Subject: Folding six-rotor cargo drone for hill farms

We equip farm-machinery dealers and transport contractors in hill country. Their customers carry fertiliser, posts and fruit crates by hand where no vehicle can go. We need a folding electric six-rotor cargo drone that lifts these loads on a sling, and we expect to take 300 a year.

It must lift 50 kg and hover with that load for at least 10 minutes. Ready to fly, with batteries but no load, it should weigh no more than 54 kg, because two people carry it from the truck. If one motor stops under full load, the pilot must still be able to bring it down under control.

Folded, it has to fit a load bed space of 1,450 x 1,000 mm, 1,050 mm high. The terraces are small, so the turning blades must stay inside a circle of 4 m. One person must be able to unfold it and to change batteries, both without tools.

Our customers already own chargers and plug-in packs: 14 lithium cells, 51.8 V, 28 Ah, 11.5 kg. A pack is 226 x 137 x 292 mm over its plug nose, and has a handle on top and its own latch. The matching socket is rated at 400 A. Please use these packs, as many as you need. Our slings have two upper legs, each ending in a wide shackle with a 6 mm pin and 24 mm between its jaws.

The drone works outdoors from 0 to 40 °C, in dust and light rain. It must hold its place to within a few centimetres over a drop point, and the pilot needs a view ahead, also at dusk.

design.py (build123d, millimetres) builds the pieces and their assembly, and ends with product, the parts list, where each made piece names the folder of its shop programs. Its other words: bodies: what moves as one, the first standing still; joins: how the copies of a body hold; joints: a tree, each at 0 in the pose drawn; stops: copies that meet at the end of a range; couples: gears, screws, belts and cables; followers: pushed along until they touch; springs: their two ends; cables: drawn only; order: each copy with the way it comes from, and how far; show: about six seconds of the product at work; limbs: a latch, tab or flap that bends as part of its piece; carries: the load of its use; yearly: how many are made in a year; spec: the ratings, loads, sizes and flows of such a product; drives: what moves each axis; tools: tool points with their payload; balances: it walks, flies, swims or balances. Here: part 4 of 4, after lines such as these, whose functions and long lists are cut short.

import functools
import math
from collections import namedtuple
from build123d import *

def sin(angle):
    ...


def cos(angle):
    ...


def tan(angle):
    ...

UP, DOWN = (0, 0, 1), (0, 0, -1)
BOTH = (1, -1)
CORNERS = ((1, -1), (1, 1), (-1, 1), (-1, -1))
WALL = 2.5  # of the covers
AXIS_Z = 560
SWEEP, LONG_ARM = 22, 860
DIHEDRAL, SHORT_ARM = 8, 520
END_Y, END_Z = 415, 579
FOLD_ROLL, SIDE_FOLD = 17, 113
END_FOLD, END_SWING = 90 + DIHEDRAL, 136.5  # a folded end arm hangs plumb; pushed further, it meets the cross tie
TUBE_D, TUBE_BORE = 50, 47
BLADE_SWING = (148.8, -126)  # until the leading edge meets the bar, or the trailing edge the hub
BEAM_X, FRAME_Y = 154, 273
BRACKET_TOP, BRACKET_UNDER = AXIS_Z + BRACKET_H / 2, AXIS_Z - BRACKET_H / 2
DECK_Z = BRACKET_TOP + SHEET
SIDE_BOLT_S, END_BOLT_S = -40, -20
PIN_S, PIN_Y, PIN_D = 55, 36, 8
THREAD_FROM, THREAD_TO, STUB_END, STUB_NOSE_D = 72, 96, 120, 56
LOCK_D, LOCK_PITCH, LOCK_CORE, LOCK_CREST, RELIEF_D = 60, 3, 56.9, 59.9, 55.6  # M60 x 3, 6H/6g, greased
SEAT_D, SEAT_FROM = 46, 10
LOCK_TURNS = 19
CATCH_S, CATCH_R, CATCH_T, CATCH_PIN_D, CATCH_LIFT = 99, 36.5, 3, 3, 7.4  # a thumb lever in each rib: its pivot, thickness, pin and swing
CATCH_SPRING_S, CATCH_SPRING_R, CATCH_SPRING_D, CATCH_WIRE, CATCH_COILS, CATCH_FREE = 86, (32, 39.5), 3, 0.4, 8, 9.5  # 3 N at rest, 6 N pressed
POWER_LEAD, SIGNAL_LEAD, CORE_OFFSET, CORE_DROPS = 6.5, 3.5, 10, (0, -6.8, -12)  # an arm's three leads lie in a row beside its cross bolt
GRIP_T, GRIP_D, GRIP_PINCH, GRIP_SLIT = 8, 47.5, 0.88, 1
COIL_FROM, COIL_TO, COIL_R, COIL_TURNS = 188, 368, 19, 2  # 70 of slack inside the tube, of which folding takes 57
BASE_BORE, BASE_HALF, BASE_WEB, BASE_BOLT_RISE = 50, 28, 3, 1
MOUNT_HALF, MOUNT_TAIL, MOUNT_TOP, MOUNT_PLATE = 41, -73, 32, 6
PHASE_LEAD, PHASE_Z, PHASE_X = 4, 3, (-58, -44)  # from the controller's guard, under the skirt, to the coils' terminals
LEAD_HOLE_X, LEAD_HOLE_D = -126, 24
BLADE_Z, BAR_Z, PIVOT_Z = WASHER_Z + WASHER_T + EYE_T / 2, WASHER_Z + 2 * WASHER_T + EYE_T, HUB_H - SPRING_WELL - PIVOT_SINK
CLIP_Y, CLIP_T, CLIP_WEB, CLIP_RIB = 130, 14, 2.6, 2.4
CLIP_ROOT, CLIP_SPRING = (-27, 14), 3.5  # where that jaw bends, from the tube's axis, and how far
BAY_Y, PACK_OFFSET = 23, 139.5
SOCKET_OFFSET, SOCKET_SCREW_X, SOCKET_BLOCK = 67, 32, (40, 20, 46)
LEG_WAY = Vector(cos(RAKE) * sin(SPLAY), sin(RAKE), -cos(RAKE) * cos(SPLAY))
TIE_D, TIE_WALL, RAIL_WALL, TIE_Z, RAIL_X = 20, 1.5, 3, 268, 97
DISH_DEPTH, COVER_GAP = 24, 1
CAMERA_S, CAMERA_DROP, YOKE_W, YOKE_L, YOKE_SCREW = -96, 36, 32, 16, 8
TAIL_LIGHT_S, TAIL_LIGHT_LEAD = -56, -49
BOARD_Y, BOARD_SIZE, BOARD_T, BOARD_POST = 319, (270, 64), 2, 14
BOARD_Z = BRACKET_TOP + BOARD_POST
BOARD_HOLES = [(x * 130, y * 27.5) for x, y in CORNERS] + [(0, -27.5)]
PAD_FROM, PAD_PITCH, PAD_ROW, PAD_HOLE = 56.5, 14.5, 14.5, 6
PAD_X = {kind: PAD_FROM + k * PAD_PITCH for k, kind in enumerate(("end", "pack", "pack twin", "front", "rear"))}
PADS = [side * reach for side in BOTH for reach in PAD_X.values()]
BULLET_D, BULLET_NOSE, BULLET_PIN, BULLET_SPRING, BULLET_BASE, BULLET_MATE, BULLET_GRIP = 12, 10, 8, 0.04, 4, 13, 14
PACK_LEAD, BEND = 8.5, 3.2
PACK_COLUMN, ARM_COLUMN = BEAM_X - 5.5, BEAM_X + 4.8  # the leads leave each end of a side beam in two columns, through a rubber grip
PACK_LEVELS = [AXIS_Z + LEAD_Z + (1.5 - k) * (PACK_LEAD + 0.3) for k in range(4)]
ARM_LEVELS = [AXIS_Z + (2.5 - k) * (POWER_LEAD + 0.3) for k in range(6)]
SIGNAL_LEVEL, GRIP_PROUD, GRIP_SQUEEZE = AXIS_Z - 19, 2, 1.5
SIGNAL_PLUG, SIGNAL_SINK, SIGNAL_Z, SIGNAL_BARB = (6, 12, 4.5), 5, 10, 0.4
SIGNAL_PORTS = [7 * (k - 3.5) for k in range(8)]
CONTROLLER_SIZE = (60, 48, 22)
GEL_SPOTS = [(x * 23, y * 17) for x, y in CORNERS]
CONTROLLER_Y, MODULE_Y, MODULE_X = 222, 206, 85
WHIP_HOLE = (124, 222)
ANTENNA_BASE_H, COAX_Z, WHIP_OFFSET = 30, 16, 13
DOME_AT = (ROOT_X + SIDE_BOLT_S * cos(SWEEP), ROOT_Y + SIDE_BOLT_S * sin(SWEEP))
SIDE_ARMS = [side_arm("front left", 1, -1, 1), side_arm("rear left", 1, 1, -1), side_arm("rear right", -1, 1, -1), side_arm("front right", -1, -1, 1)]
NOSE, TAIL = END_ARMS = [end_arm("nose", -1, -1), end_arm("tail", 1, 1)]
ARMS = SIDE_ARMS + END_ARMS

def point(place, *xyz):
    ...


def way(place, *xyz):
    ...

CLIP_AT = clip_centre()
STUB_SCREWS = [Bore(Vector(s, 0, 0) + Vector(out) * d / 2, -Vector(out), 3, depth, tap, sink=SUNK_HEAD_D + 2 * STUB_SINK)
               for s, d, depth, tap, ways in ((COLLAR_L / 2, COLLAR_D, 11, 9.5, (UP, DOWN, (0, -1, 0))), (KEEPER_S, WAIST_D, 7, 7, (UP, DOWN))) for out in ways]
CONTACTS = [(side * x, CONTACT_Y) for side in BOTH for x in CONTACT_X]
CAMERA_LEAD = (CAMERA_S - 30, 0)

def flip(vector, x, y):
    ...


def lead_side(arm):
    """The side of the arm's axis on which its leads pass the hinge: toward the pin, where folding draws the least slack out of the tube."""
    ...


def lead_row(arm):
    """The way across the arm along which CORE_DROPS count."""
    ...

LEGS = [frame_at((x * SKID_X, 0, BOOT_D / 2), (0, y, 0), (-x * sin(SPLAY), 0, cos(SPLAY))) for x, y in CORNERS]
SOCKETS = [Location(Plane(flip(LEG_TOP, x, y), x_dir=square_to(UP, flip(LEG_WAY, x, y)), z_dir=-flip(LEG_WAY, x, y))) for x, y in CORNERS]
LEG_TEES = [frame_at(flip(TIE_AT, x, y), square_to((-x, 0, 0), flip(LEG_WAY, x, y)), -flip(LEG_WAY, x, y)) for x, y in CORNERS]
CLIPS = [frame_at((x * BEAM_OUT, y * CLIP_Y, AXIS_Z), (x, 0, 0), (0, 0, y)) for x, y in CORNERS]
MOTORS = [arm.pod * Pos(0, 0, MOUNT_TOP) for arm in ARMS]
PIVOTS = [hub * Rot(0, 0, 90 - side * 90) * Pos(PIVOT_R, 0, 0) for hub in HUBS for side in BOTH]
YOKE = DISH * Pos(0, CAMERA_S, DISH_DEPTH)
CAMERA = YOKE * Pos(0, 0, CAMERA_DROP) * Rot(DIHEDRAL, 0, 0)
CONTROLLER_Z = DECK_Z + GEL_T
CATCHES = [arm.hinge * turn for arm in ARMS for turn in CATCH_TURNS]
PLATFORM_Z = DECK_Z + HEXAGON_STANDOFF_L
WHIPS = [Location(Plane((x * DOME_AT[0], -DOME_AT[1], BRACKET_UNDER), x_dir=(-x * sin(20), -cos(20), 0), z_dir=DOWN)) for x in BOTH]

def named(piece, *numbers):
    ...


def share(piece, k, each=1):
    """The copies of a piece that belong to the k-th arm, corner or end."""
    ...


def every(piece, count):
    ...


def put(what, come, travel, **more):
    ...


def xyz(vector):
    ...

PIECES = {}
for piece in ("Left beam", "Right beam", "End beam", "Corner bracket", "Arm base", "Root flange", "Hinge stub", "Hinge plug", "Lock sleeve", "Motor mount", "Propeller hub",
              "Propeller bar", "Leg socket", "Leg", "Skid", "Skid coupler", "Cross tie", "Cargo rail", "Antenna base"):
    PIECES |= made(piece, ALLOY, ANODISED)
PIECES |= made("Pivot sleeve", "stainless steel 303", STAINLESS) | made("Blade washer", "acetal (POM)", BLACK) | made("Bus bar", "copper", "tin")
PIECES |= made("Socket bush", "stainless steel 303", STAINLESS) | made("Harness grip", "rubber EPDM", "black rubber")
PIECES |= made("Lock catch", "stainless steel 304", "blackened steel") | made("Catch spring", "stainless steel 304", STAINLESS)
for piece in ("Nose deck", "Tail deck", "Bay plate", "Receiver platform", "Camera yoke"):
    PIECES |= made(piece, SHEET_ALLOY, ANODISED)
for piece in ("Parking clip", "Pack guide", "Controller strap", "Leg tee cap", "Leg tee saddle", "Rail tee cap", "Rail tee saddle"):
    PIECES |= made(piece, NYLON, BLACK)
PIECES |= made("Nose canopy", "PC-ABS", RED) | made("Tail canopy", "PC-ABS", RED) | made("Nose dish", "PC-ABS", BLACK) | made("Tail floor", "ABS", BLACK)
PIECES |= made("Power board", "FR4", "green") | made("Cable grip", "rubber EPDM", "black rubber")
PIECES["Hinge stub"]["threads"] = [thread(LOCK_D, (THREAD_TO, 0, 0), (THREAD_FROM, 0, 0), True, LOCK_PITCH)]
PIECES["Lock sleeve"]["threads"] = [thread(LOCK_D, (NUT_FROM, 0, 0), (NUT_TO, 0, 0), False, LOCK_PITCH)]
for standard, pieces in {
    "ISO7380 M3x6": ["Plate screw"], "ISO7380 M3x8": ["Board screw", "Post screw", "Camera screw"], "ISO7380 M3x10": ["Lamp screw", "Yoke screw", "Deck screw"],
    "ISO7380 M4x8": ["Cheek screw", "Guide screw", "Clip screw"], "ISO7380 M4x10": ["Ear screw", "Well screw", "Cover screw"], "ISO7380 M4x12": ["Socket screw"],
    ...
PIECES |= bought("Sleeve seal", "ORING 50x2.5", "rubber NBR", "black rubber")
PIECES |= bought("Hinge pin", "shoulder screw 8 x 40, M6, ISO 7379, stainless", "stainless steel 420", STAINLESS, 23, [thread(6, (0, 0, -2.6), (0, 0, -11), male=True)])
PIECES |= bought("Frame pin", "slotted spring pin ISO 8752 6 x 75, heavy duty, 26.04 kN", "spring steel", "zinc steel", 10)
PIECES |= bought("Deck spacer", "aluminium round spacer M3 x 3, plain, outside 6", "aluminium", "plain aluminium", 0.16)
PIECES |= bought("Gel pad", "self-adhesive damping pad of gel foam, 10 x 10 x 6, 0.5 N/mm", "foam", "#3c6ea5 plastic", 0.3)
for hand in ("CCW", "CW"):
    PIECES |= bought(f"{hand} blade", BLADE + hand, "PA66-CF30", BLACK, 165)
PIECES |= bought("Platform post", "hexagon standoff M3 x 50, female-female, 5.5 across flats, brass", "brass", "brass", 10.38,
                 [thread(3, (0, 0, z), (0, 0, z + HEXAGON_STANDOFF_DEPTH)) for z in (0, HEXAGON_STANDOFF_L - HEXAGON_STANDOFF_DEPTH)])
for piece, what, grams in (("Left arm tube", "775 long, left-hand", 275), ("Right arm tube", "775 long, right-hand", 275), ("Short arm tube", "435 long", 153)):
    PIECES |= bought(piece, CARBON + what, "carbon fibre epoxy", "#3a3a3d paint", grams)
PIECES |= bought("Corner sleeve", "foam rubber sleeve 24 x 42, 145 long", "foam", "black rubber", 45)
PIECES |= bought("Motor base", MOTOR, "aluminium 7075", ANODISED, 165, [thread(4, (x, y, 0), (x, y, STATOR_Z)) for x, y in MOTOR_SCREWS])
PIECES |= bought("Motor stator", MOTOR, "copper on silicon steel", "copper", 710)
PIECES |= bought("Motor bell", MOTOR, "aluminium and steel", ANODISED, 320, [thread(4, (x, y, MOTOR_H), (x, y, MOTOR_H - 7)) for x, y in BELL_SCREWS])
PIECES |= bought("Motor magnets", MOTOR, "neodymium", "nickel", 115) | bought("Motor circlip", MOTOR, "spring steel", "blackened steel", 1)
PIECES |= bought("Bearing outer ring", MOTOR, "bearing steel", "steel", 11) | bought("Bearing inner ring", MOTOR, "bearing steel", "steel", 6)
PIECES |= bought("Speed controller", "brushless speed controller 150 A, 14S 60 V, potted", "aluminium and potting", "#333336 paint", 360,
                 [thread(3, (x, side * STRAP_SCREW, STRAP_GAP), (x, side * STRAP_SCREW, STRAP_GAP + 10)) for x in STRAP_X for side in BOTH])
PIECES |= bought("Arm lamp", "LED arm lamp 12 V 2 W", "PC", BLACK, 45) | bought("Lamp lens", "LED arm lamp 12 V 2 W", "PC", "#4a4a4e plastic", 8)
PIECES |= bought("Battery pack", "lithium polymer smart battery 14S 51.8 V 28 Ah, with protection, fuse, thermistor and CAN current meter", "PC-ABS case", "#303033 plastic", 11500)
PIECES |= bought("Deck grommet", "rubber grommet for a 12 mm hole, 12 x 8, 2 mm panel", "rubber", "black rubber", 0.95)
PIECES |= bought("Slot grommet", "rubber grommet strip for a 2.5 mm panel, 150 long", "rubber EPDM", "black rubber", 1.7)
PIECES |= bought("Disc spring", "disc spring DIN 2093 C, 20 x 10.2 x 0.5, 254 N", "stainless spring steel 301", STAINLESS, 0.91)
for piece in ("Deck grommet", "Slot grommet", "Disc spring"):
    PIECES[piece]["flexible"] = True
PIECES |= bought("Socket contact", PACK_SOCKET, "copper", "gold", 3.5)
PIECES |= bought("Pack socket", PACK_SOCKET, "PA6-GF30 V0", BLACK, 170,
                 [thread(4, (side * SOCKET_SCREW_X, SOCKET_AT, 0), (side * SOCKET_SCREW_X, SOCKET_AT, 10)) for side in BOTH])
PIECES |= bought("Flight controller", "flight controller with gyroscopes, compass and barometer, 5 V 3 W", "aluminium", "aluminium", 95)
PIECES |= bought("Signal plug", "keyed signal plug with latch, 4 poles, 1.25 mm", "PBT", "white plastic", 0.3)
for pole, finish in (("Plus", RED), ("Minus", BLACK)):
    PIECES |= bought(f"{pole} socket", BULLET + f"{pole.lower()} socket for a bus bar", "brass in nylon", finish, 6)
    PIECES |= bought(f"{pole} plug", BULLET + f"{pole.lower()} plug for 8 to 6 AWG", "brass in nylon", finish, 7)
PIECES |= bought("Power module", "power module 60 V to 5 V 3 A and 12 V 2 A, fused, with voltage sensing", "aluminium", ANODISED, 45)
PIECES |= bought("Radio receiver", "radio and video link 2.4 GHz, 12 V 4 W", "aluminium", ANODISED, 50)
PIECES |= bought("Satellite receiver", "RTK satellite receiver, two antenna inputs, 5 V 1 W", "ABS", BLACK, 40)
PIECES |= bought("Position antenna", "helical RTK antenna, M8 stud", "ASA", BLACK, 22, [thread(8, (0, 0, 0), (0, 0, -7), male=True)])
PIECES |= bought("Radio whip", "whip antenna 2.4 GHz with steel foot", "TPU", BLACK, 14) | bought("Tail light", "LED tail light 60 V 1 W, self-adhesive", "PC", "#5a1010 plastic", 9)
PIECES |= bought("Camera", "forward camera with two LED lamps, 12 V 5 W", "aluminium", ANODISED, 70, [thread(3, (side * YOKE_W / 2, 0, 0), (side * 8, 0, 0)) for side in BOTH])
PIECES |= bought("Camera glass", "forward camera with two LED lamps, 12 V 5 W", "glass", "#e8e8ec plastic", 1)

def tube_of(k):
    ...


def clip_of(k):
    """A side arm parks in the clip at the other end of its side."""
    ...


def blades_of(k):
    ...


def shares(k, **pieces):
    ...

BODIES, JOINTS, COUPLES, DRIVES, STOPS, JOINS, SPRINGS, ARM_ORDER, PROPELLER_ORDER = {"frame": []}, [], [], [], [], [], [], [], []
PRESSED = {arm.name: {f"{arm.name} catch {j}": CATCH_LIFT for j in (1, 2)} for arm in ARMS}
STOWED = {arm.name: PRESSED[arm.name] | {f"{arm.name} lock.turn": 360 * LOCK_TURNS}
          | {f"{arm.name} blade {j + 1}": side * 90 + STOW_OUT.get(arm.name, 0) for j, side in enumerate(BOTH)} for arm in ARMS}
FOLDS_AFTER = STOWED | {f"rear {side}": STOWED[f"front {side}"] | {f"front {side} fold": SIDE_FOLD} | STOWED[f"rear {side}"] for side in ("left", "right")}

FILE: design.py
for k, arm in enumerate(ARMS):
    n, out, up, side = k + 1, way(arm.root, 1, 0, 0), way(arm.root, *UP), way(arm.root, 0, 1, 0)
    fixed, turning = shares(k, Motor_base=1, Motor_stator=1, Bearing_outer_ring=2), shares(k, Motor_bell=1, Motor_magnets=1, Bearing_inner_ring=2, Motor_circlip=1)
    BODIES[f"{arm.name} arm"] = [tube_of(k)] + fixed + shares(k, Hinge_plug=1, Tube_pin=1, Motor_mount=1, Mount_pin=1, Clamp_screw=3, Speed_controller=1, Controller_strap=2,
                                                              Strap_screw=4, Arm_lamp=1, Lamp_lens=1, Lamp_screw=2, Motor_screw=4)
    BODIES[f"{arm.name} sleeve"] = shares(k, Lock_sleeve=1, Sleeve_seal=1, Catch_pin=2, Catch_spring=2)
    BODIES[f"{arm.name} rotor"] = turning + shares(k, Propeller_hub=1, Hub_screw=4, Propeller_bar=1, Pivot_sleeve=2, Blade_washer=4, Disc_spring=4, Blade_bolt=2)
    JOINTS += [
        {"name": f"{arm.name} fold", "type": "hinge", "on": "frame", "moves": f"{arm.name} arm", "at": xyz(point(arm.hinge, PIN_S, PIN_Y, 0)), "axis": xyz(way(arm.hinge, *UP)),
         "range": [0, arm.fold], "after": FOLDS_AFTER[arm.name], "holds_by": [f"Lock sleeve-{n}", f"Hinge stub-{n}"]},
        {"name": f"{arm.name} lock", "type": "turn-slide", "on": f"{arm.name} arm", "moves": f"{arm.name} sleeve", "at": xyz(point(arm.root, STUB_END, 0, 0)), "axis": xyz(out),
         "range": {"slide": [0, LOCK_PITCH * LOCK_TURNS], "turn": [0, 360 * LOCK_TURNS]}, "after": PRESSED[arm.name], "holds_by": [f"Lock catch-{2 * k + 1}", f"Hinge stub-{n}"]},
        {"name": f"{arm.name} rotor", "type": "hinge", "on": f"{arm.name} arm", "moves": f"{arm.name} rotor", "at": xyz(point(MOTORS[k], 0, 0, 18)), "axis": xyz(up)}]
    COUPLES += [{"follows": f"{arm.name} lock.slide", "drive": f"{arm.name} lock.turn", "ratio": LOCK_PITCH / 360, "between": [f"Lock sleeve-{n}", f"Hinge stub-{n}"]}]
    for j, copy in enumerate(blades_of(k)):
        BODIES[f"{arm.name} blade {j + 1}"] = [copy]
        JOINTS += [{"name": f"{arm.name} blade {j + 1}", "type": "hinge", "on": f"{arm.name} rotor", "moves": f"{arm.name} blade {j + 1}",
                    "at": xyz(point(PIVOTS[2 * k + j], 0, 0, BLADE_Z)), "axis": xyz(up), "range": sorted(arm.spin * a for a in BLADE_SWING), "holds_by": [f"Blade washer-{4 * k + 2 * j + 2}", copy]}]
    # Loaded hover takes two thirds of the rated torque; the 150 A controller sets the peak, at 360 N of thrust.
    DRIVES += [{"joint": f"{arm.name} rotor", "by": [f"Motor stator-{n}", f"Motor magnets-{n}"], "rated": 12, "peak": 16, "speed": 3550 * 6}]
    STOPS += [{"joint": f"{arm.name} fold", "at": 0, "between": [f"Hinge plug-{n}", f"Hinge stub-{n}"]},
              {"joint": f"{arm.name} fold", "at": arm.fold, "between": [tube_of(k), f"Parking clip-{clip_of(k) + 1}"] if k < 4 else [f"Controller strap-{2 * k + 1}", f"Cross tie-{k - 3}"]},
              {"joint": f"{arm.name} lock.turn", "at": 0, "between": [f"Lock sleeve-{n}", f"Hinge plug-{n}"]}]
    catch_steps = []
    for j in (1, 2):
        m, name, place = 2 * k + j, f"{arm.name} catch {j}", CATCHES[2 * k + j - 1]
        BODIES[name] = [f"Lock catch-{m}"]
        JOINTS += [{"name": name, "type": "hinge", "on": f"{arm.name} sleeve", "moves": name, "at": xyz(point(place, CATCH_S, -CATCH_R, 0)), "axis": xyz(way(place, *DOWN)),
                    "range": [0, CATCH_LIFT]}]
        STOPS += [{"joint": name, "at": at, "between": [f"Lock catch-{m}", f"Lock sleeve-{n}"]} for at in (0, CATCH_LIFT)]
        SPRINGS += [{"copy": f"Catch spring-{m}", **{end: [body, xyz(point(place, CATCH_SPRING_S, -radius, 0))]
                                                     for end, body, radius in zip(("from", "to"), (f"{arm.name} sleeve", name), CATCH_SPRING_R)}}]
        JOINS += [[f"Catch pin-{m}", f"Lock sleeve-{n}", "press"]]
        catch_steps += [put(f"Catch spring-{m}", way(place, 0, -1, 0), 12), put(f"Lock catch-{m}", way(place, 0, -1, 0), 20), put(f"Catch pin-{m}", way(place, *UP), 20)]
    JOINS += [[f"Hinge plug-{n}", tube_of(k), "glue"], [f"Tube pin-{n}", f"Hinge plug-{n}", "press"], [f"Cable grip-{n}", f"Hinge stub-{n}", "press"],
              [f"Mount pin-{n}", f"Motor mount-{n}", "press"],
              [f"Hinge stub-{n}", f"Corner bracket-{n}" if k < 4 else f"Root flange-{k - 3}", "glue"]]  # retaining compound takes up the cross bolt's play
    JOINS += [[copy, tube_of(k), "clamp"] for copy in shares(k, Motor_mount=1, Controller_strap=2)]
    pin_way = way(arm.hinge, *UP) * (1 if way(arm.hinge, *UP).Z >= -0.5 else -1)
    stub_screws = [put(copy, way(arm.hinge, *-hole.along), 12) for copy, hole in zip(share("Stub screw", k, len(STUB_SCREWS)), STUB_SCREWS)]
    ARM_ORDER += [{"group": f"{arm.name} sleeve", "steps": [{"put": [f"Lock sleeve-{n}"]}, put(f"Sleeve seal-{n}", out, 12)]},
                  {"group": f"{arm.name} stub", "steps": [{"put": [f"Hinge stub-{n}"]}, put(f"Cable grip-{n}", out, STUB_END), *stub_screws]},
                  {"group": f"{arm.name} mount", "steps": [{"put": [f"Motor mount-{n}"]}, put(f"Mount pin-{n}", up, 12)]},
                  {"group": f"{arm.name} arm", "steps": [
                      {"put": [f"Hinge plug-{n}"]}, put(tube_of(k), out, 70), put(f"Tube pin-{n}", pin_way, 60), put(f"@{arm.name} stub", -out, 90),
                      put(f"Hinge pin-{n}", pin_way, 60), put(f"Hinge washer-{n}", -pin_way, 15), put(f"Hinge nut-{n}", -pin_way, 15),
                      put(f"@{arm.name} sleeve", out, LONG_ARM), *catch_steps,
                      put(f"@{arm.name} mount", out, 120), put(share("Clamp screw", k, 3), side, 25), put(f"Speed controller-{n}", up, 40),
                      put(share("Controller strap", k, 2), -up, 35), put(share("Strap screw", k, 4), -up, 20), put(shares(k, Arm_lamp=1, Lamp_lens=1), out, 20),
                      put(share("Lamp screw", k, 2), out, 40), put(fixed + turning, up, 30), put(share("Motor screw", k, 4), -up, 20)]}]
    springs, washers = share("Disc spring", k, 4), share("Blade washer", k, 4)
    PROPELLER_ORDER += [{"group": f"{arm.name} propeller", "steps": [  # built and balanced on the bench
        {"put": [f"Propeller hub-{n}"]}, put(share("Pivot sleeve", k, 2), up, 10), put(springs[::2], up, 25), put(springs[1::2], up, 25), put(washers[::2], up, 25),
        put(blades_of(k), up, 35), put(washers[1::2], up, 10), put(f"Propeller bar-{n}", up, 15), put(share("Blade bolt", k, 2), up, 40)]},
        put(f"@{arm.name} propeller", up, 15), put(share("Hub screw", k, 4), up, 45)]

# A clip's upper jaw lifts 1.8 over the tube, at 0.75 % strain, and holds it with 65 N, which is 1 g sideways
LIMBS = [{"name": f"clip {n}", "of": f"Parking clip-{n}", "box": [[CLIP_AT[0] - 40, CLIP_AT[1] + CLIP_ROOT[1], -CLIP_T], [CLIP_AT[0] + 30, CLIP_AT[1] + 45, CLIP_T]],
          "at": xyz(point(clip, Vector(CLIP_AT) + Vector(CLIP_ROOT))), "axis": xyz(way(clip, *UP)), "range": [0, CLIP_SPRING]} for n, clip in enumerate(CLIPS, 1)]
FOLLOWERS = [{"joint": f"clip {clip_of(k) + 1}", "between": [f"clip {clip_of(k) + 1}", tube_of(k)], "toward": -1} for k in range(len(SIDE_ARMS))]

JOINS += [[f"Battery pack-{n}", f"Pack socket-{n}", "snap"] for n in (1, 2)]  # the latch's hook, under the socket's ledge
JOINS += [[plug, "Flight controller-1", "snap"] for plug in every("Signal plug", len(SIGNAL_PORTS))]
for bar, pole in zip(every("Bus bar", 2), ("Plus", "Minus")):
    JOINS += [[bar, "Power board-1", "solder"]] + [[socket, bar, "solder"] for socket in every(f"{pole} socket", len(PADS))]
    JOINS += [[f"{pole} plug-{n + 1}", f"{pole} socket-{n + 1}", "press"] for n in range(len(PADS))]
JOINS += [[copy, "Tail deck-1", "press"] for copy in every("Board standoff", len(BOARD_HOLES))]
JOINS += [[pad, copy, "glue"] for pad in every("Gel pad", len(GEL_SPOTS)) for copy in ("Nose deck-1", "Flight controller-1")]
JOINS += [[f"{unit}-1", base, "glue"] for unit, base in (("Power module", "Nose deck-1"), ("Radio receiver", "Nose deck-1"),
                                                          ("Satellite receiver", "Receiver platform-1"), ("Tail light", "Tail floor-1"))]  # adhesive pads
GEAR_ORDER, TEE_ORDER = [], []
for k, (x, y) in enumerate(CORNERS):
    n = k + 1
    JOINS += [[f"Corner sleeve-{n}", f"Leg-{n}", "press"]] + [[pin, f"End beam-{1 + (y > 0)}", "press"] for pin in share("Frame pin", k, 2)]
    JOINS += [[f"Harness grip-{n}", "Left beam-1" if x > 0 else "Right beam-1", "press"]]
    across, normal = way(SOCKETS[k], 0, 1, 0), way(LEG_TEES[k], *UP)
    GEAR_ORDER += [{"group": f"leg {n}", "steps": [{"put": [f"Leg-{n}"]}, {"put": [f"Corner sleeve-{n}"], "along": f"Leg-{n}"}, put(f"Leg socket-{n}", -flip(LEG_WAY, x, y), 45),
                                                    put(f"Leg washer-{2 * n - 1}", across, 10), put(f"Leg bolt-{n}", across, 45), put(f"Leg washer-{2 * n}", -across, 15),
                                                    put(f"Leg nut-{n}", -across, 15)]}]
    TEE_ORDER += [put(f"Leg tee saddle-{n}", -normal, 25), put(f"Leg tee cap-{n}", normal, 25), put(share("Leg tee nut", k, 4), -normal, 10),
                  put(share("Leg tee screw", k, 4), normal, 20)]
for j in (0, 1):
    steps = [{"put": [f"Skid-{j + 1}"]}]
    for k in (2 * j, 2 * j + 1):
        along, normal = way(LEGS[k], 1, 0, 0), way(LEGS[k], *UP)
        steps += [put(f"Skid coupler-{k + 1}", along, 25), put(f"@leg {k + 1}", along, 25), put(share("Coupler bolt", k, 2), normal, 50), put(share("Coupler nut", k, 2), -normal, 15)]
    GEAR_ORDER += [{"group": f"gear side {j + 1}", "steps": steps}]
GEAR_ORDER += [{"group": "cargo frame", "steps": [
    {"put": every("Rail tee saddle", 4)}, put(every("Cross tie", 2) + every("Cargo rail", 2), DOWN, 20), put(every("Rail tee cap", 4), DOWN, 20),
    put(every("Rail tee nut", 12), UP, 10), put(every("Rail tee screw", 12), DOWN, 20)]}]


def side_group(j, beam):
    x = BOTH[j]
    return {"group": f"side {j + 1}", "steps": [{"put": [beam]}, put(f"Slot grommet-{j + 1}", (-x, 0, 0), 10), put(share("Corner bracket", j, 2), (x, 0, 0), 90),
                                                put(share("Cheek screw", j, 8), DOWN, 15), put(every("Cheek screw", 30)[16 + 7 * j:][:7], UP, 15)]}


# Every screw that ends in a tapped hole has a nylon locking patch (liquid threadlocker would craze the covers); the nuts lock themselves.
ORDER = [side_group(0, "Left beam-1"), side_group(1, "Right beam-1")]
for j, arm in enumerate(END_ARMS):
    out = way(arm.root, 1, 0, 0)
    ORDER += [{"group": f"{arm.name} end", "steps": [{"put": [f"End beam-{j + 1}"]}, put(f"Arm base-{j + 1}", out, 20), put(share("Base bolt", j, 4), (0, BOTH[j], 0), 45),
                                                     put(f"Root flange-{j + 1}", out, 20), put(share("Flange screw", j, 4), out, 25)]}]
ORDER += [{"put": ["@side 1"]}, put("@nose end", (-1, 0, 0), 60), put("@tail end", (-1, 0, 0), 60), put("@side 2", (-1, 0, 0), 60),
          {"group": "tail deck", "steps": [{"put": ["Tail deck-1"]}, put(every("Board standoff", len(BOARD_HOLES)), DOWN, 20)]},
          {"group": "nose deck", "steps": [{"put": ["Nose deck-1"]}, put(every("Deck grommet", 2), UP, 10), put(every("Platform post", 4), UP, 10), put(share("Post screw", 0, 4), DOWN, 12)]},
          put(every("Deck spacer", 4), UP, 10), put(["@tail deck"], UP, 30), put(["@nose deck"], UP, 30), put(every("Frame bolt", 8), UP, 80), put(every("Frame pin", 8), UP, 80),
          put(every("Frame nut", 8), DOWN, 15), put(every("Deck screw", 4) + every("Ear screw", 2), UP, 15),
          *GEAR_ORDER, put("@gear side 1", DOWN, 20), put("@gear side 2", DOWN, 20), put(every("Leg socket screw", 8), UP, 75), put("@cargo frame", DOWN, 10), *TEE_ORDER, *ARM_ORDER]
ORDER += [put(f"@{arm.name} arm", way(arm.root, 1, 0, 0), 60) for arm in ARMS]
ORDER += [put(every("Radio whip", 2), DOWN, 10), put(every("Side arm bolt", 4), DOWN, 80), put(named("Arm nut", 1, 2), UP, 15), put(every("Antenna base", 2), UP, 15),
          put(every("Position antenna", 2), UP, 12)]
for j, arm in enumerate(END_ARMS):
    ORDER += [put(f"End arm bolt-{j + 1}", way(arm.root, 0, 1, 0), 65), put(f"Arm nut-{j + 3}", way(arm.root, 0, -1, 0), 15)]
for j, x in enumerate(BOTH):
    ORDER += [put(share("Parking clip", j, 2), (x, 0, 0), 15), put(share("Clip screw", j, 8), (x, 0, 0), 15)]
NOSE_DOWN, TAIL_DOWN = way(NOSE.root, *DOWN), way(TAIL.root, *DOWN)
ORDER += [{"group": "power board", "steps": [{"put": ["Power board-1"]}, put(every("Bus bar", 2), UP, 10), put(every("Plus socket", len(PADS)) + every("Minus socket", len(PADS)), DOWN, 10)]},
          put("@power board", UP, 25), put(every("Board screw", len(BOARD_HOLES)), UP, 12),
          {"group": "bay plate", "steps": [{"put": ["Bay plate-1"]}, put(every("Pack socket", 2) + every("Socket contact", 2 * len(CONTACTS)), UP, 50),
                                           put(every("Socket bush", 4), DOWN, 10), put(every("Socket screw", 4), DOWN, 15)]},
          put("@bay plate", UP, 50), put(every("Plate screw", 12), UP, 12), put(every("Pack guide", 4), UP, 70), put(every("Guide screw", 8), UP, 15),
          put(named("Harness grip", 1, 4), (0, -1, 0), 10), put(named("Harness grip", 2, 3), (0, 1, 0), 10),  # round the leads, once their plugs are through the beams
          put(every("Plus plug", len(PADS)) + every("Minus plug", len(PADS)), DOWN, 20),
          put(every("Gel pad", len(GEL_SPOTS)), UP, 60), put(["Flight controller-1", "Power module-1", "Radio receiver-1"], UP, 60), put(every("Signal plug", len(SIGNAL_PORTS)), (0, -1, 0), 10),
          put("Receiver platform-1", UP, 10), put(share("Post screw", 1, 4), UP, 12), put("Satellite receiver-1", UP, 10),
          put(["Nose canopy-1", "Tail canopy-1"], UP, 150), put(every("Canopy screw", 6), DOWN, 20), put(every("Well screw", 2), UP, 65),
          {"group": "nose dish", "steps": [{"put": ["Nose dish-1"]}, put("Camera yoke-1", NOSE_DOWN, 10), put(every("Yoke screw", 2), NOSE_DOWN, 15), put(every("Yoke nut", 2), -NOSE_DOWN, 12),
                                           put(["Camera-1"] + every("Camera glass", 3), NOSE_DOWN, 30), put("Camera screw-1", way(YOKE, 1, 0, 0), 12),
                                           put("Camera screw-2", way(YOKE, -1, 0, 0), 12)]},
          put("@nose dish", NOSE_DOWN, 20), put(share("Cover screw", 0, 4), NOSE_DOWN, 35), put("Tail floor-1", TAIL_DOWN, 20), put(share("Cover screw", 1, 4), TAIL_DOWN, 15),
          put("Tail light-1", TAIL_DOWN, 10), *PROPELLER_ORDER, put(every("Battery pack", 2), UP, 260)]


def lead(d, finish, points, bodies=()):
    """A cable along straight runs, its corners bent to BEND diameters; bodies names those that carry its first points, the frame carries the rest."""
    points = [Vector(p) for p in points]
    runs = [(b - a).normalized() for a, b in zip(points, points[1:])]
    through = []
    for k, at in enumerate(points):
        before, after, body = runs[max(k - 1, 0)], runs[min(k, len(runs) - 1)], bodies[k] if k < len(bodies) else "frame"
        half = before.get_angle(after) / 2
        if half < 3:
            through.append([body, xyz(at), xyz((before + after).normalized())])
            continue
        reach, crown = BEND * d * tan(half), (after - before).normalized() * BEND * d * (1 / cos(half) - 1)
        spots = [(at - before * reach, before), *[(at + crown, (before + after).normalized())] * (half > 25), (at + after * reach, after)]
        through += [[body, xyz(spot), xyz(heading)] for spot, heading in spots]
    return {"d": d, "finish": finish, "through": through}


# Supply rails
#   51.8 V (58.8 full): two 14S packs in parallel; 260 A in loaded hover, 780 A with all rotors at full throttle.
#   Each pack: a 400 A socket and two 6 AWG silicone leads a pole, each on a 200 A plug to the bus bars; 195 A a lead at full throttle, 130 A if one pack hovers alone.
#   Each rotor: its 150 A controller, whose 8 AWG pair runs through tube, hinge and side beam to 200 A plugs on the bus bars; 44 A in hover, 130 A at full throttle.
#   The plugs are reached with the tail floor off and pass every opening one by one. Three phase leads go on to the motor; no brake, no encoder.
#   A rubber grip in each end of a side beam holds the leads 2.7 or more off its sawn edge, and takes the heavy ones' weight off their plugs.
#   Over the hinge an arm's leads wear a stiff glass braid, which pushes their slack back into the tube as the arm is opened
#   Throttle: a three-core lead from each controller to a latched plug of its own on the flight controller.
#   Pack data: a CAN lead from each socket to the flight controller gives current, charge, cells and temperature; it won't arm on one pack, or on packs over 1 V apart.
#   5 V 3 A and 12 V 2 A: the power module, alone behind the board's 3 A fuse; it feeds flight controller, satellite receiver, radio receiver and, through that, the camera.
#   Lamps: each arm lamp from its controller's 12 V output; the tail light from the board, behind a 250 mA fuse of its own.
#   Stop: the radio disarms the controllers, which also stop on loss of their signal; pulling both packs isolates the aircraft.
PLUS, MINUS, SIGNAL = "red rubber", "black rubber", "grey rubber"
INNER_LANE, MIDDLE_LANE, OUTER_LANE = BEAM_X - 7.7, BEAM_X, BEAM_X + 7
GATHER_FROM, GATHER_TO = FRAME_Y - 33, FRAME_Y - 14  # here the leads change from their lanes to the grip's columns
FIRST_LEVEL = {"end": 0, "front": 2, "rear": 4}  # of an arm's plus lead in that grip; its minus lead lies below
MODULE_Z, HEADER_Z, PLUG_Z = DECK_Z + 9, BOARD_Z + BOARD_T + 2.5, BOARD_Z - BULLET_BASE - BULLET_MATE - BULLET_GRIP
CONTROLLER_FACE, MODULE_FACE, HEADER_X = -CONTROLLER_Y - CONTROLLER_SIZE[1] / 2, -MODULE_Y - 17, BOARD_SIZE[0] / 2 - 1
# The y at which a plus and a minus lead turn toward their plugs, and how far each sags to pass the others
FAN = {"end": ((354, 3), (342, 3)), "pack": ((306, 0), (315, 6)), "pack twin": ((324, 0), (303, 0)), "front": ((357, 0), (330, 3)), "rear": ((345, 0), (321, 0))}
BASE_TURNS = {"nose": (327, 319, 331), "tail": (304, 294, 341)}  # the y at which an end arm's three leads turn out of its base, clear of the window's edges
CORES = [(POWER_LEAD, PLUS, (-3, 4, 0), 1), (POWER_LEAD, MINUS, (-3, -4, 0), -1), (SIGNAL_LEAD, SIGNAL, (4, 0, -6), 0)]


def to_plug(start, kind, side, pole, d, sag=0):
    """From a point under the tail deck, down as far as the last bend needs and up into a plug."""
    plug, dip = Vector(side * PAD_X[kind], BOARD_Y + pole * PAD_ROW, PLUG_Z), 0
    for _ in range(20):
        dip = BEND * d * tan((plug - Vector(0, 0, dip) - Vector(start)).get_angle(Vector(UP)) / 2) + 0.5 + sag
    return [start, plug - Vector(0, 0, dip), plug]


def gathered(side, end, lane, column, z):
    return [(side * lane, end * GATHER_FROM, z), (side * column, end * GATHER_TO, z)]


def from_beam(column, z, kind, side, pole, d):
    y, sag = FAN[kind][pole < 0]
    return to_plug((side * column, y, z), kind, side, pole, d, sag)


def to_header(x, y, z):
    return [(x, y, z), (x, y, HEADER_Z), (math.copysign(HEADER_X, x), y, HEADER_Z)]


def to_controller(z, port):
    """Up through a window of the nose deck; the outer ports' leads rise further out and nearer."""
    x, rank = SIGNAL_PORTS[port], abs(SIGNAL_PORTS[port]) / SIGNAL_PORTS[-1]
    rise, top = (math.copysign(56 + 28 * rank, x), port_y(port)), CONTROLLER_Z + SIGNAL_Z
    return [(*rise, z), (*rise, top), (x, -FRAME_Y - 12 + 20 * rank, top), (x, CONTROLLER_FACE + SIGNAL_SINK - SIGNAL_PLUG[1], top)]


def port_y(port):
    return -316 + abs(SIGNAL_PORTS[port])


def along_beam(x, z, port):
    return [(x, port_y(port), z)] + to_controller(z, port)


def coil(arm, core, inner, outer, steps=16):
    """The points of a lead's slack turns, from outboard in; inner and outer are its places across the tube where it runs straight."""

    def at(t):
        angle, swell, drift = 360 * COIL_TURNS * t + 120 * core + 180, 1 - cos(180 * t) ** 4, sin(90 * t) ** 2
        across = (inner + (outer - inner) * drift) * (1 - swell) + (lead_side(arm) * cos(angle) + lead_row(arm) * sin(angle)) * COIL_R * swell
        return point(arm.root, COIL_FROM + (COIL_TO - COIL_FROM) * t, across.Y, across.Z)

    return [[f"{arm.name} arm", xyz(at(t)), xyz((at(t - 0.001) - at(t + 0.001)).normalized())] for t in (k / steps for k in range(steps - 1, 0, -1))]


CABLES = []

for k, arm in enumerate(ARMS):
    body, x, y = f"{arm.name} arm", math.copysign(1, arm.root.position.X), math.copysign(1, arm.root.position.Y)
    for core, ((d, finish, (dx, dy, dz), pole), drop) in enumerate(zip(CORES, CORE_DROPS)):
        inner = lead_side(arm) * CORE_OFFSET + lead_row(arm) * drop
        bore = (inner.Y, inner.Z)
        tail = lead(d, finish, [point(arm.pod, LEAD_HOLE_X + dx, dy, z) for z in (TUBE_D / 2, dz)] + [point(arm.root, COIL_TO, dy, dz)], [body] * 3)
        run = [point(arm.root, s, *bore) for s in (COIL_FROM, STUB_END, SEAT_FROM + GRIP_T, SEAT_FROM)]
        kind = "end" if k >= 4 else "rear" if y > 0 else "front"
        level = ARM_LEVELS[FIRST_LEVEL[kind] + (pole < 0)]
        if k < 4:
            lane = ARM_COLUMN if not pole else OUTER_LANE if y > 0 else MIDDLE_LANE
            run += [run[-1] - way(arm.root, 1, 0, 0) * ((abs(run[-1].X) - lane) / cos(SWEEP))]
            if pole:
                run += gathered(x, 1, lane, ARM_COLUMN, level) + from_beam(ARM_COLUMN, level, kind, x, pole, d)
            elif y > 0:
                run += [(x * lane, 100, ARM_LEVELS[-1])] + along_beam(x * lane, ARM_LEVELS[-1], 6 if x > 0 else 1)
            else:
                run += [(x * lane, -GATHER_TO, ARM_LEVELS[-2])] + along_beam(x * lane, ARM_LEVELS[-2], 5 if x > 0 else 2)
        else:
            across = BASE_TURNS[arm.name][core]
            turn = point(arm.root, (across - END_Y) / cos(DIHEDRAL), bore[0], 7 if pole else -6)
            run += [point(arm.root, END_BOLT_S - 14, *bore)]
            if pole and y > 0:
                run += to_plug(turn, kind, -1, pole, d)
            elif pole:
                run += [turn, (60, -across, turn.Z), (ARM_COLUMN, 10 - across, level)] + from_beam(ARM_COLUMN, level, kind, 1, pole, d)
            elif y > 0:
                run += [turn, (-50, across, turn.Z), (-75, across - 10, SIGNAL_LEVEL), (-PACK_COLUMN, BOARD_Y - 9, SIGNAL_LEVEL)] + along_beam(-PACK_COLUMN, SIGNAL_LEVEL, 3)
            else:
                run += [turn] + to_controller(turn.Z, 4)
        CABLES += [tail | {"through": tail["through"] + coil(arm, core, inner, Vector(0, dy, dz)) + lead(d, finish, run, [body] * 2)["through"]}]
    CABLES += [lead(PHASE_LEAD, MINUS, [point(arm.pod, s, y, MOUNT_TOP + PHASE_Z) for s in PHASE_X], [body] * 2) for y in (-7, 0, 7)]
    CABLES += [lead(2.5, SIGNAL, [point(arm.pod, s, -4, z) for s, z in ((LEAD_HOLE_X + 7, TUBE_D / 2), (LEAD_HOLE_X + 7, 8), (MOUNT_HALF - 12, 8))], [body] * 3)]
for x in BOTH:
    y = BAY_Y - x * SOCKET_OFFSET
    for z, (finish, pole, kind) in zip(PACK_LEVELS, ((PLUS, 1, "pack"), (PLUS, 1, "pack twin"), (MINUS, -1, "pack twin"), (MINUS, -1, "pack"))):
        CABLES += [lead(PACK_LEAD, finish, [(x * SOCKET_BLOCK[0] / 2, y, z), (x * INNER_LANE, y, z)] + gathered(x, 1, INNER_LANE, PACK_COLUMN, z)
                        + from_beam(PACK_COLUMN, z, kind, x, pole, PACK_LEAD))]
    z = PACK_LEVELS[1]
    CABLES += [lead(SIGNAL_LEAD, SIGNAL, [(x * reach, y - 8, z) for reach in (SOCKET_BLOCK[0] / 2, PACK_COLUMN)] + along_beam(x * PACK_COLUMN, z, 7 if x > 0 else 0))]
    foot, z = Vector(x * DOME_AT[0], -DOME_AT[1]), BRACKET_TOP + COAX_Z
    CABLES += [lead(1.8, MINUS, [(foot.X, foot.Y, z + 7), (foot.X, foot.Y, z), (x * 140, foot.Y, z), (x * 56, foot.Y, 632), (x * 46, foot.Y, PLATFORM_Z + 8), (x * 24, foot.Y, PLATFORM_Z + 8)])]
    whip, hole = point(WHIPS[x < 0], WHIP_OFFSET, 0, 7) - Vector(x * 5, 0), (x * WHIP_HOLE[0], -WHIP_HOLE[1])
    onward = [(hole[0], -MODULE_Y), (MODULE_X + 25, -MODULE_Y)] if x > 0 else [(-112, -240), (-78, -240), (-70, -264), (MODULE_X - 12, -264), (MODULE_X - 12, MODULE_FACE)]
    CABLES += [lead(1.8, MINUS, [whip, (*hole, whip.Z)] + [(*spot, MODULE_Z - 3) for spot in [hole] + onward])]
    CABLES += [lead(4, SIGNAL, [(x * reach, -MODULE_Y, MODULE_Z + 1) for reach in (MODULE_X - 25, CONTROLLER_SIZE[0] / 2)])]
    z, row = ARM_LEVELS[x > 0], BOARD_Y + 2 * x
    CABLES += [lead(3, PLUS if x > 0 else MINUS, to_header(-ARM_COLUMN, row, z)[::-1] + [(-ARM_COLUMN, -302, z), (-92 + 2 * x, -302, z), (-92 + 2 * x, -302, MODULE_Z),
                                                                                         (-92 + 2 * x, MODULE_FACE, MODULE_Z)])]
camera_hole = point(NOSE.root, CAMERA_LEAD[0], 0, -BASE_HALF - 10)
CABLES += [
    lead(3, SIGNAL, [point(CAMERA, 0, -16, 0), point(NOSE.root, CAMERA_LEAD[0], 0, -BASE_HALF - DISH_DEPTH - CAMERA_DROP + 4), camera_hole, camera_hole + Vector(92, 0),
                     (92, camera_hole.Y, MODULE_Z), (92, MODULE_FACE, MODULE_Z)]),
    *(lead(3, SIGNAL, [(x, y, z) for y, z in ((CONTROLLER_FACE, PLATFORM_Z + 8), (-266, PLATFORM_Z + 8), (-266, CONTROLLER_Z + 18), (CONTROLLER_FACE, CONTROLLER_Z + 18))]) for x in (15, 20)),
    lead(3, SIGNAL, [(x, y, MODULE_Z) for x, y in ((-66, MODULE_FACE), (-66, -258), (66, -258), (66, MODULE_FACE))]),
    lead(2.5, SIGNAL, [point(TAIL.root, TAIL_LIGHT_S, TAIL_LIGHT_LEAD, z) for z in (-BASE_HALF - WALL, 10)] + [(120, 350, AXIS_Z + 23)] + to_header(INNER_LANE, BOARD_Y, AXIS_Z + 23))]

SHOW = [{"move": {f"{arm.name} rotor": arm.spin * 1080 for arm in ARMS}, "seconds": 2.5, "steady": True},
        {"move": {joint: value for pressed in PRESSED.values() for joint, value in pressed.items()}, "seconds": 0.3},
        {"move": {joint: value for stowed in STOWED.values() for joint, value in stowed.items()}, "seconds": 1.5},
        {"move": {f"{arm.name} fold": SIDE_FOLD if arm in SIDE_ARMS else END_FOLD for arm in ARMS}, "seconds": 2}]

product = {
    "name": "Folding six-rotor cargo drone, 50 kg",
    "yearly": 300,
    "pieces": PIECES,
    "bodies": BODIES,
    "joins": JOINS,
    "joints": JOINTS,
    "couples": COUPLES,
    "stops": STOPS,
    "springs": SPRINGS,
    "limbs": LIMBS,
    "followers": FOLLOWERS,
    "drives": DRIVES,
    "tools": [{"on": "Cargo rail-1", "at": [0, 0, TIE_Z], "payload_kg": 50}],
    "balances": True,
    "cables": CABLES,
    "order": ORDER,
    "show": SHOW,
    "carries": [{"on": every("Cargo rail", 2), "newtons": 490}],
    "spec": {"grams": 54000, "volts": 51.8,
             "loads": [{"on": f"Motor mount-{k + 1}", "newtons": 360, "way": xyz(way(ARMS[k].root, *UP)), "at": xyz(MOTORS[k].position)} for k in (0, 4)]},
}
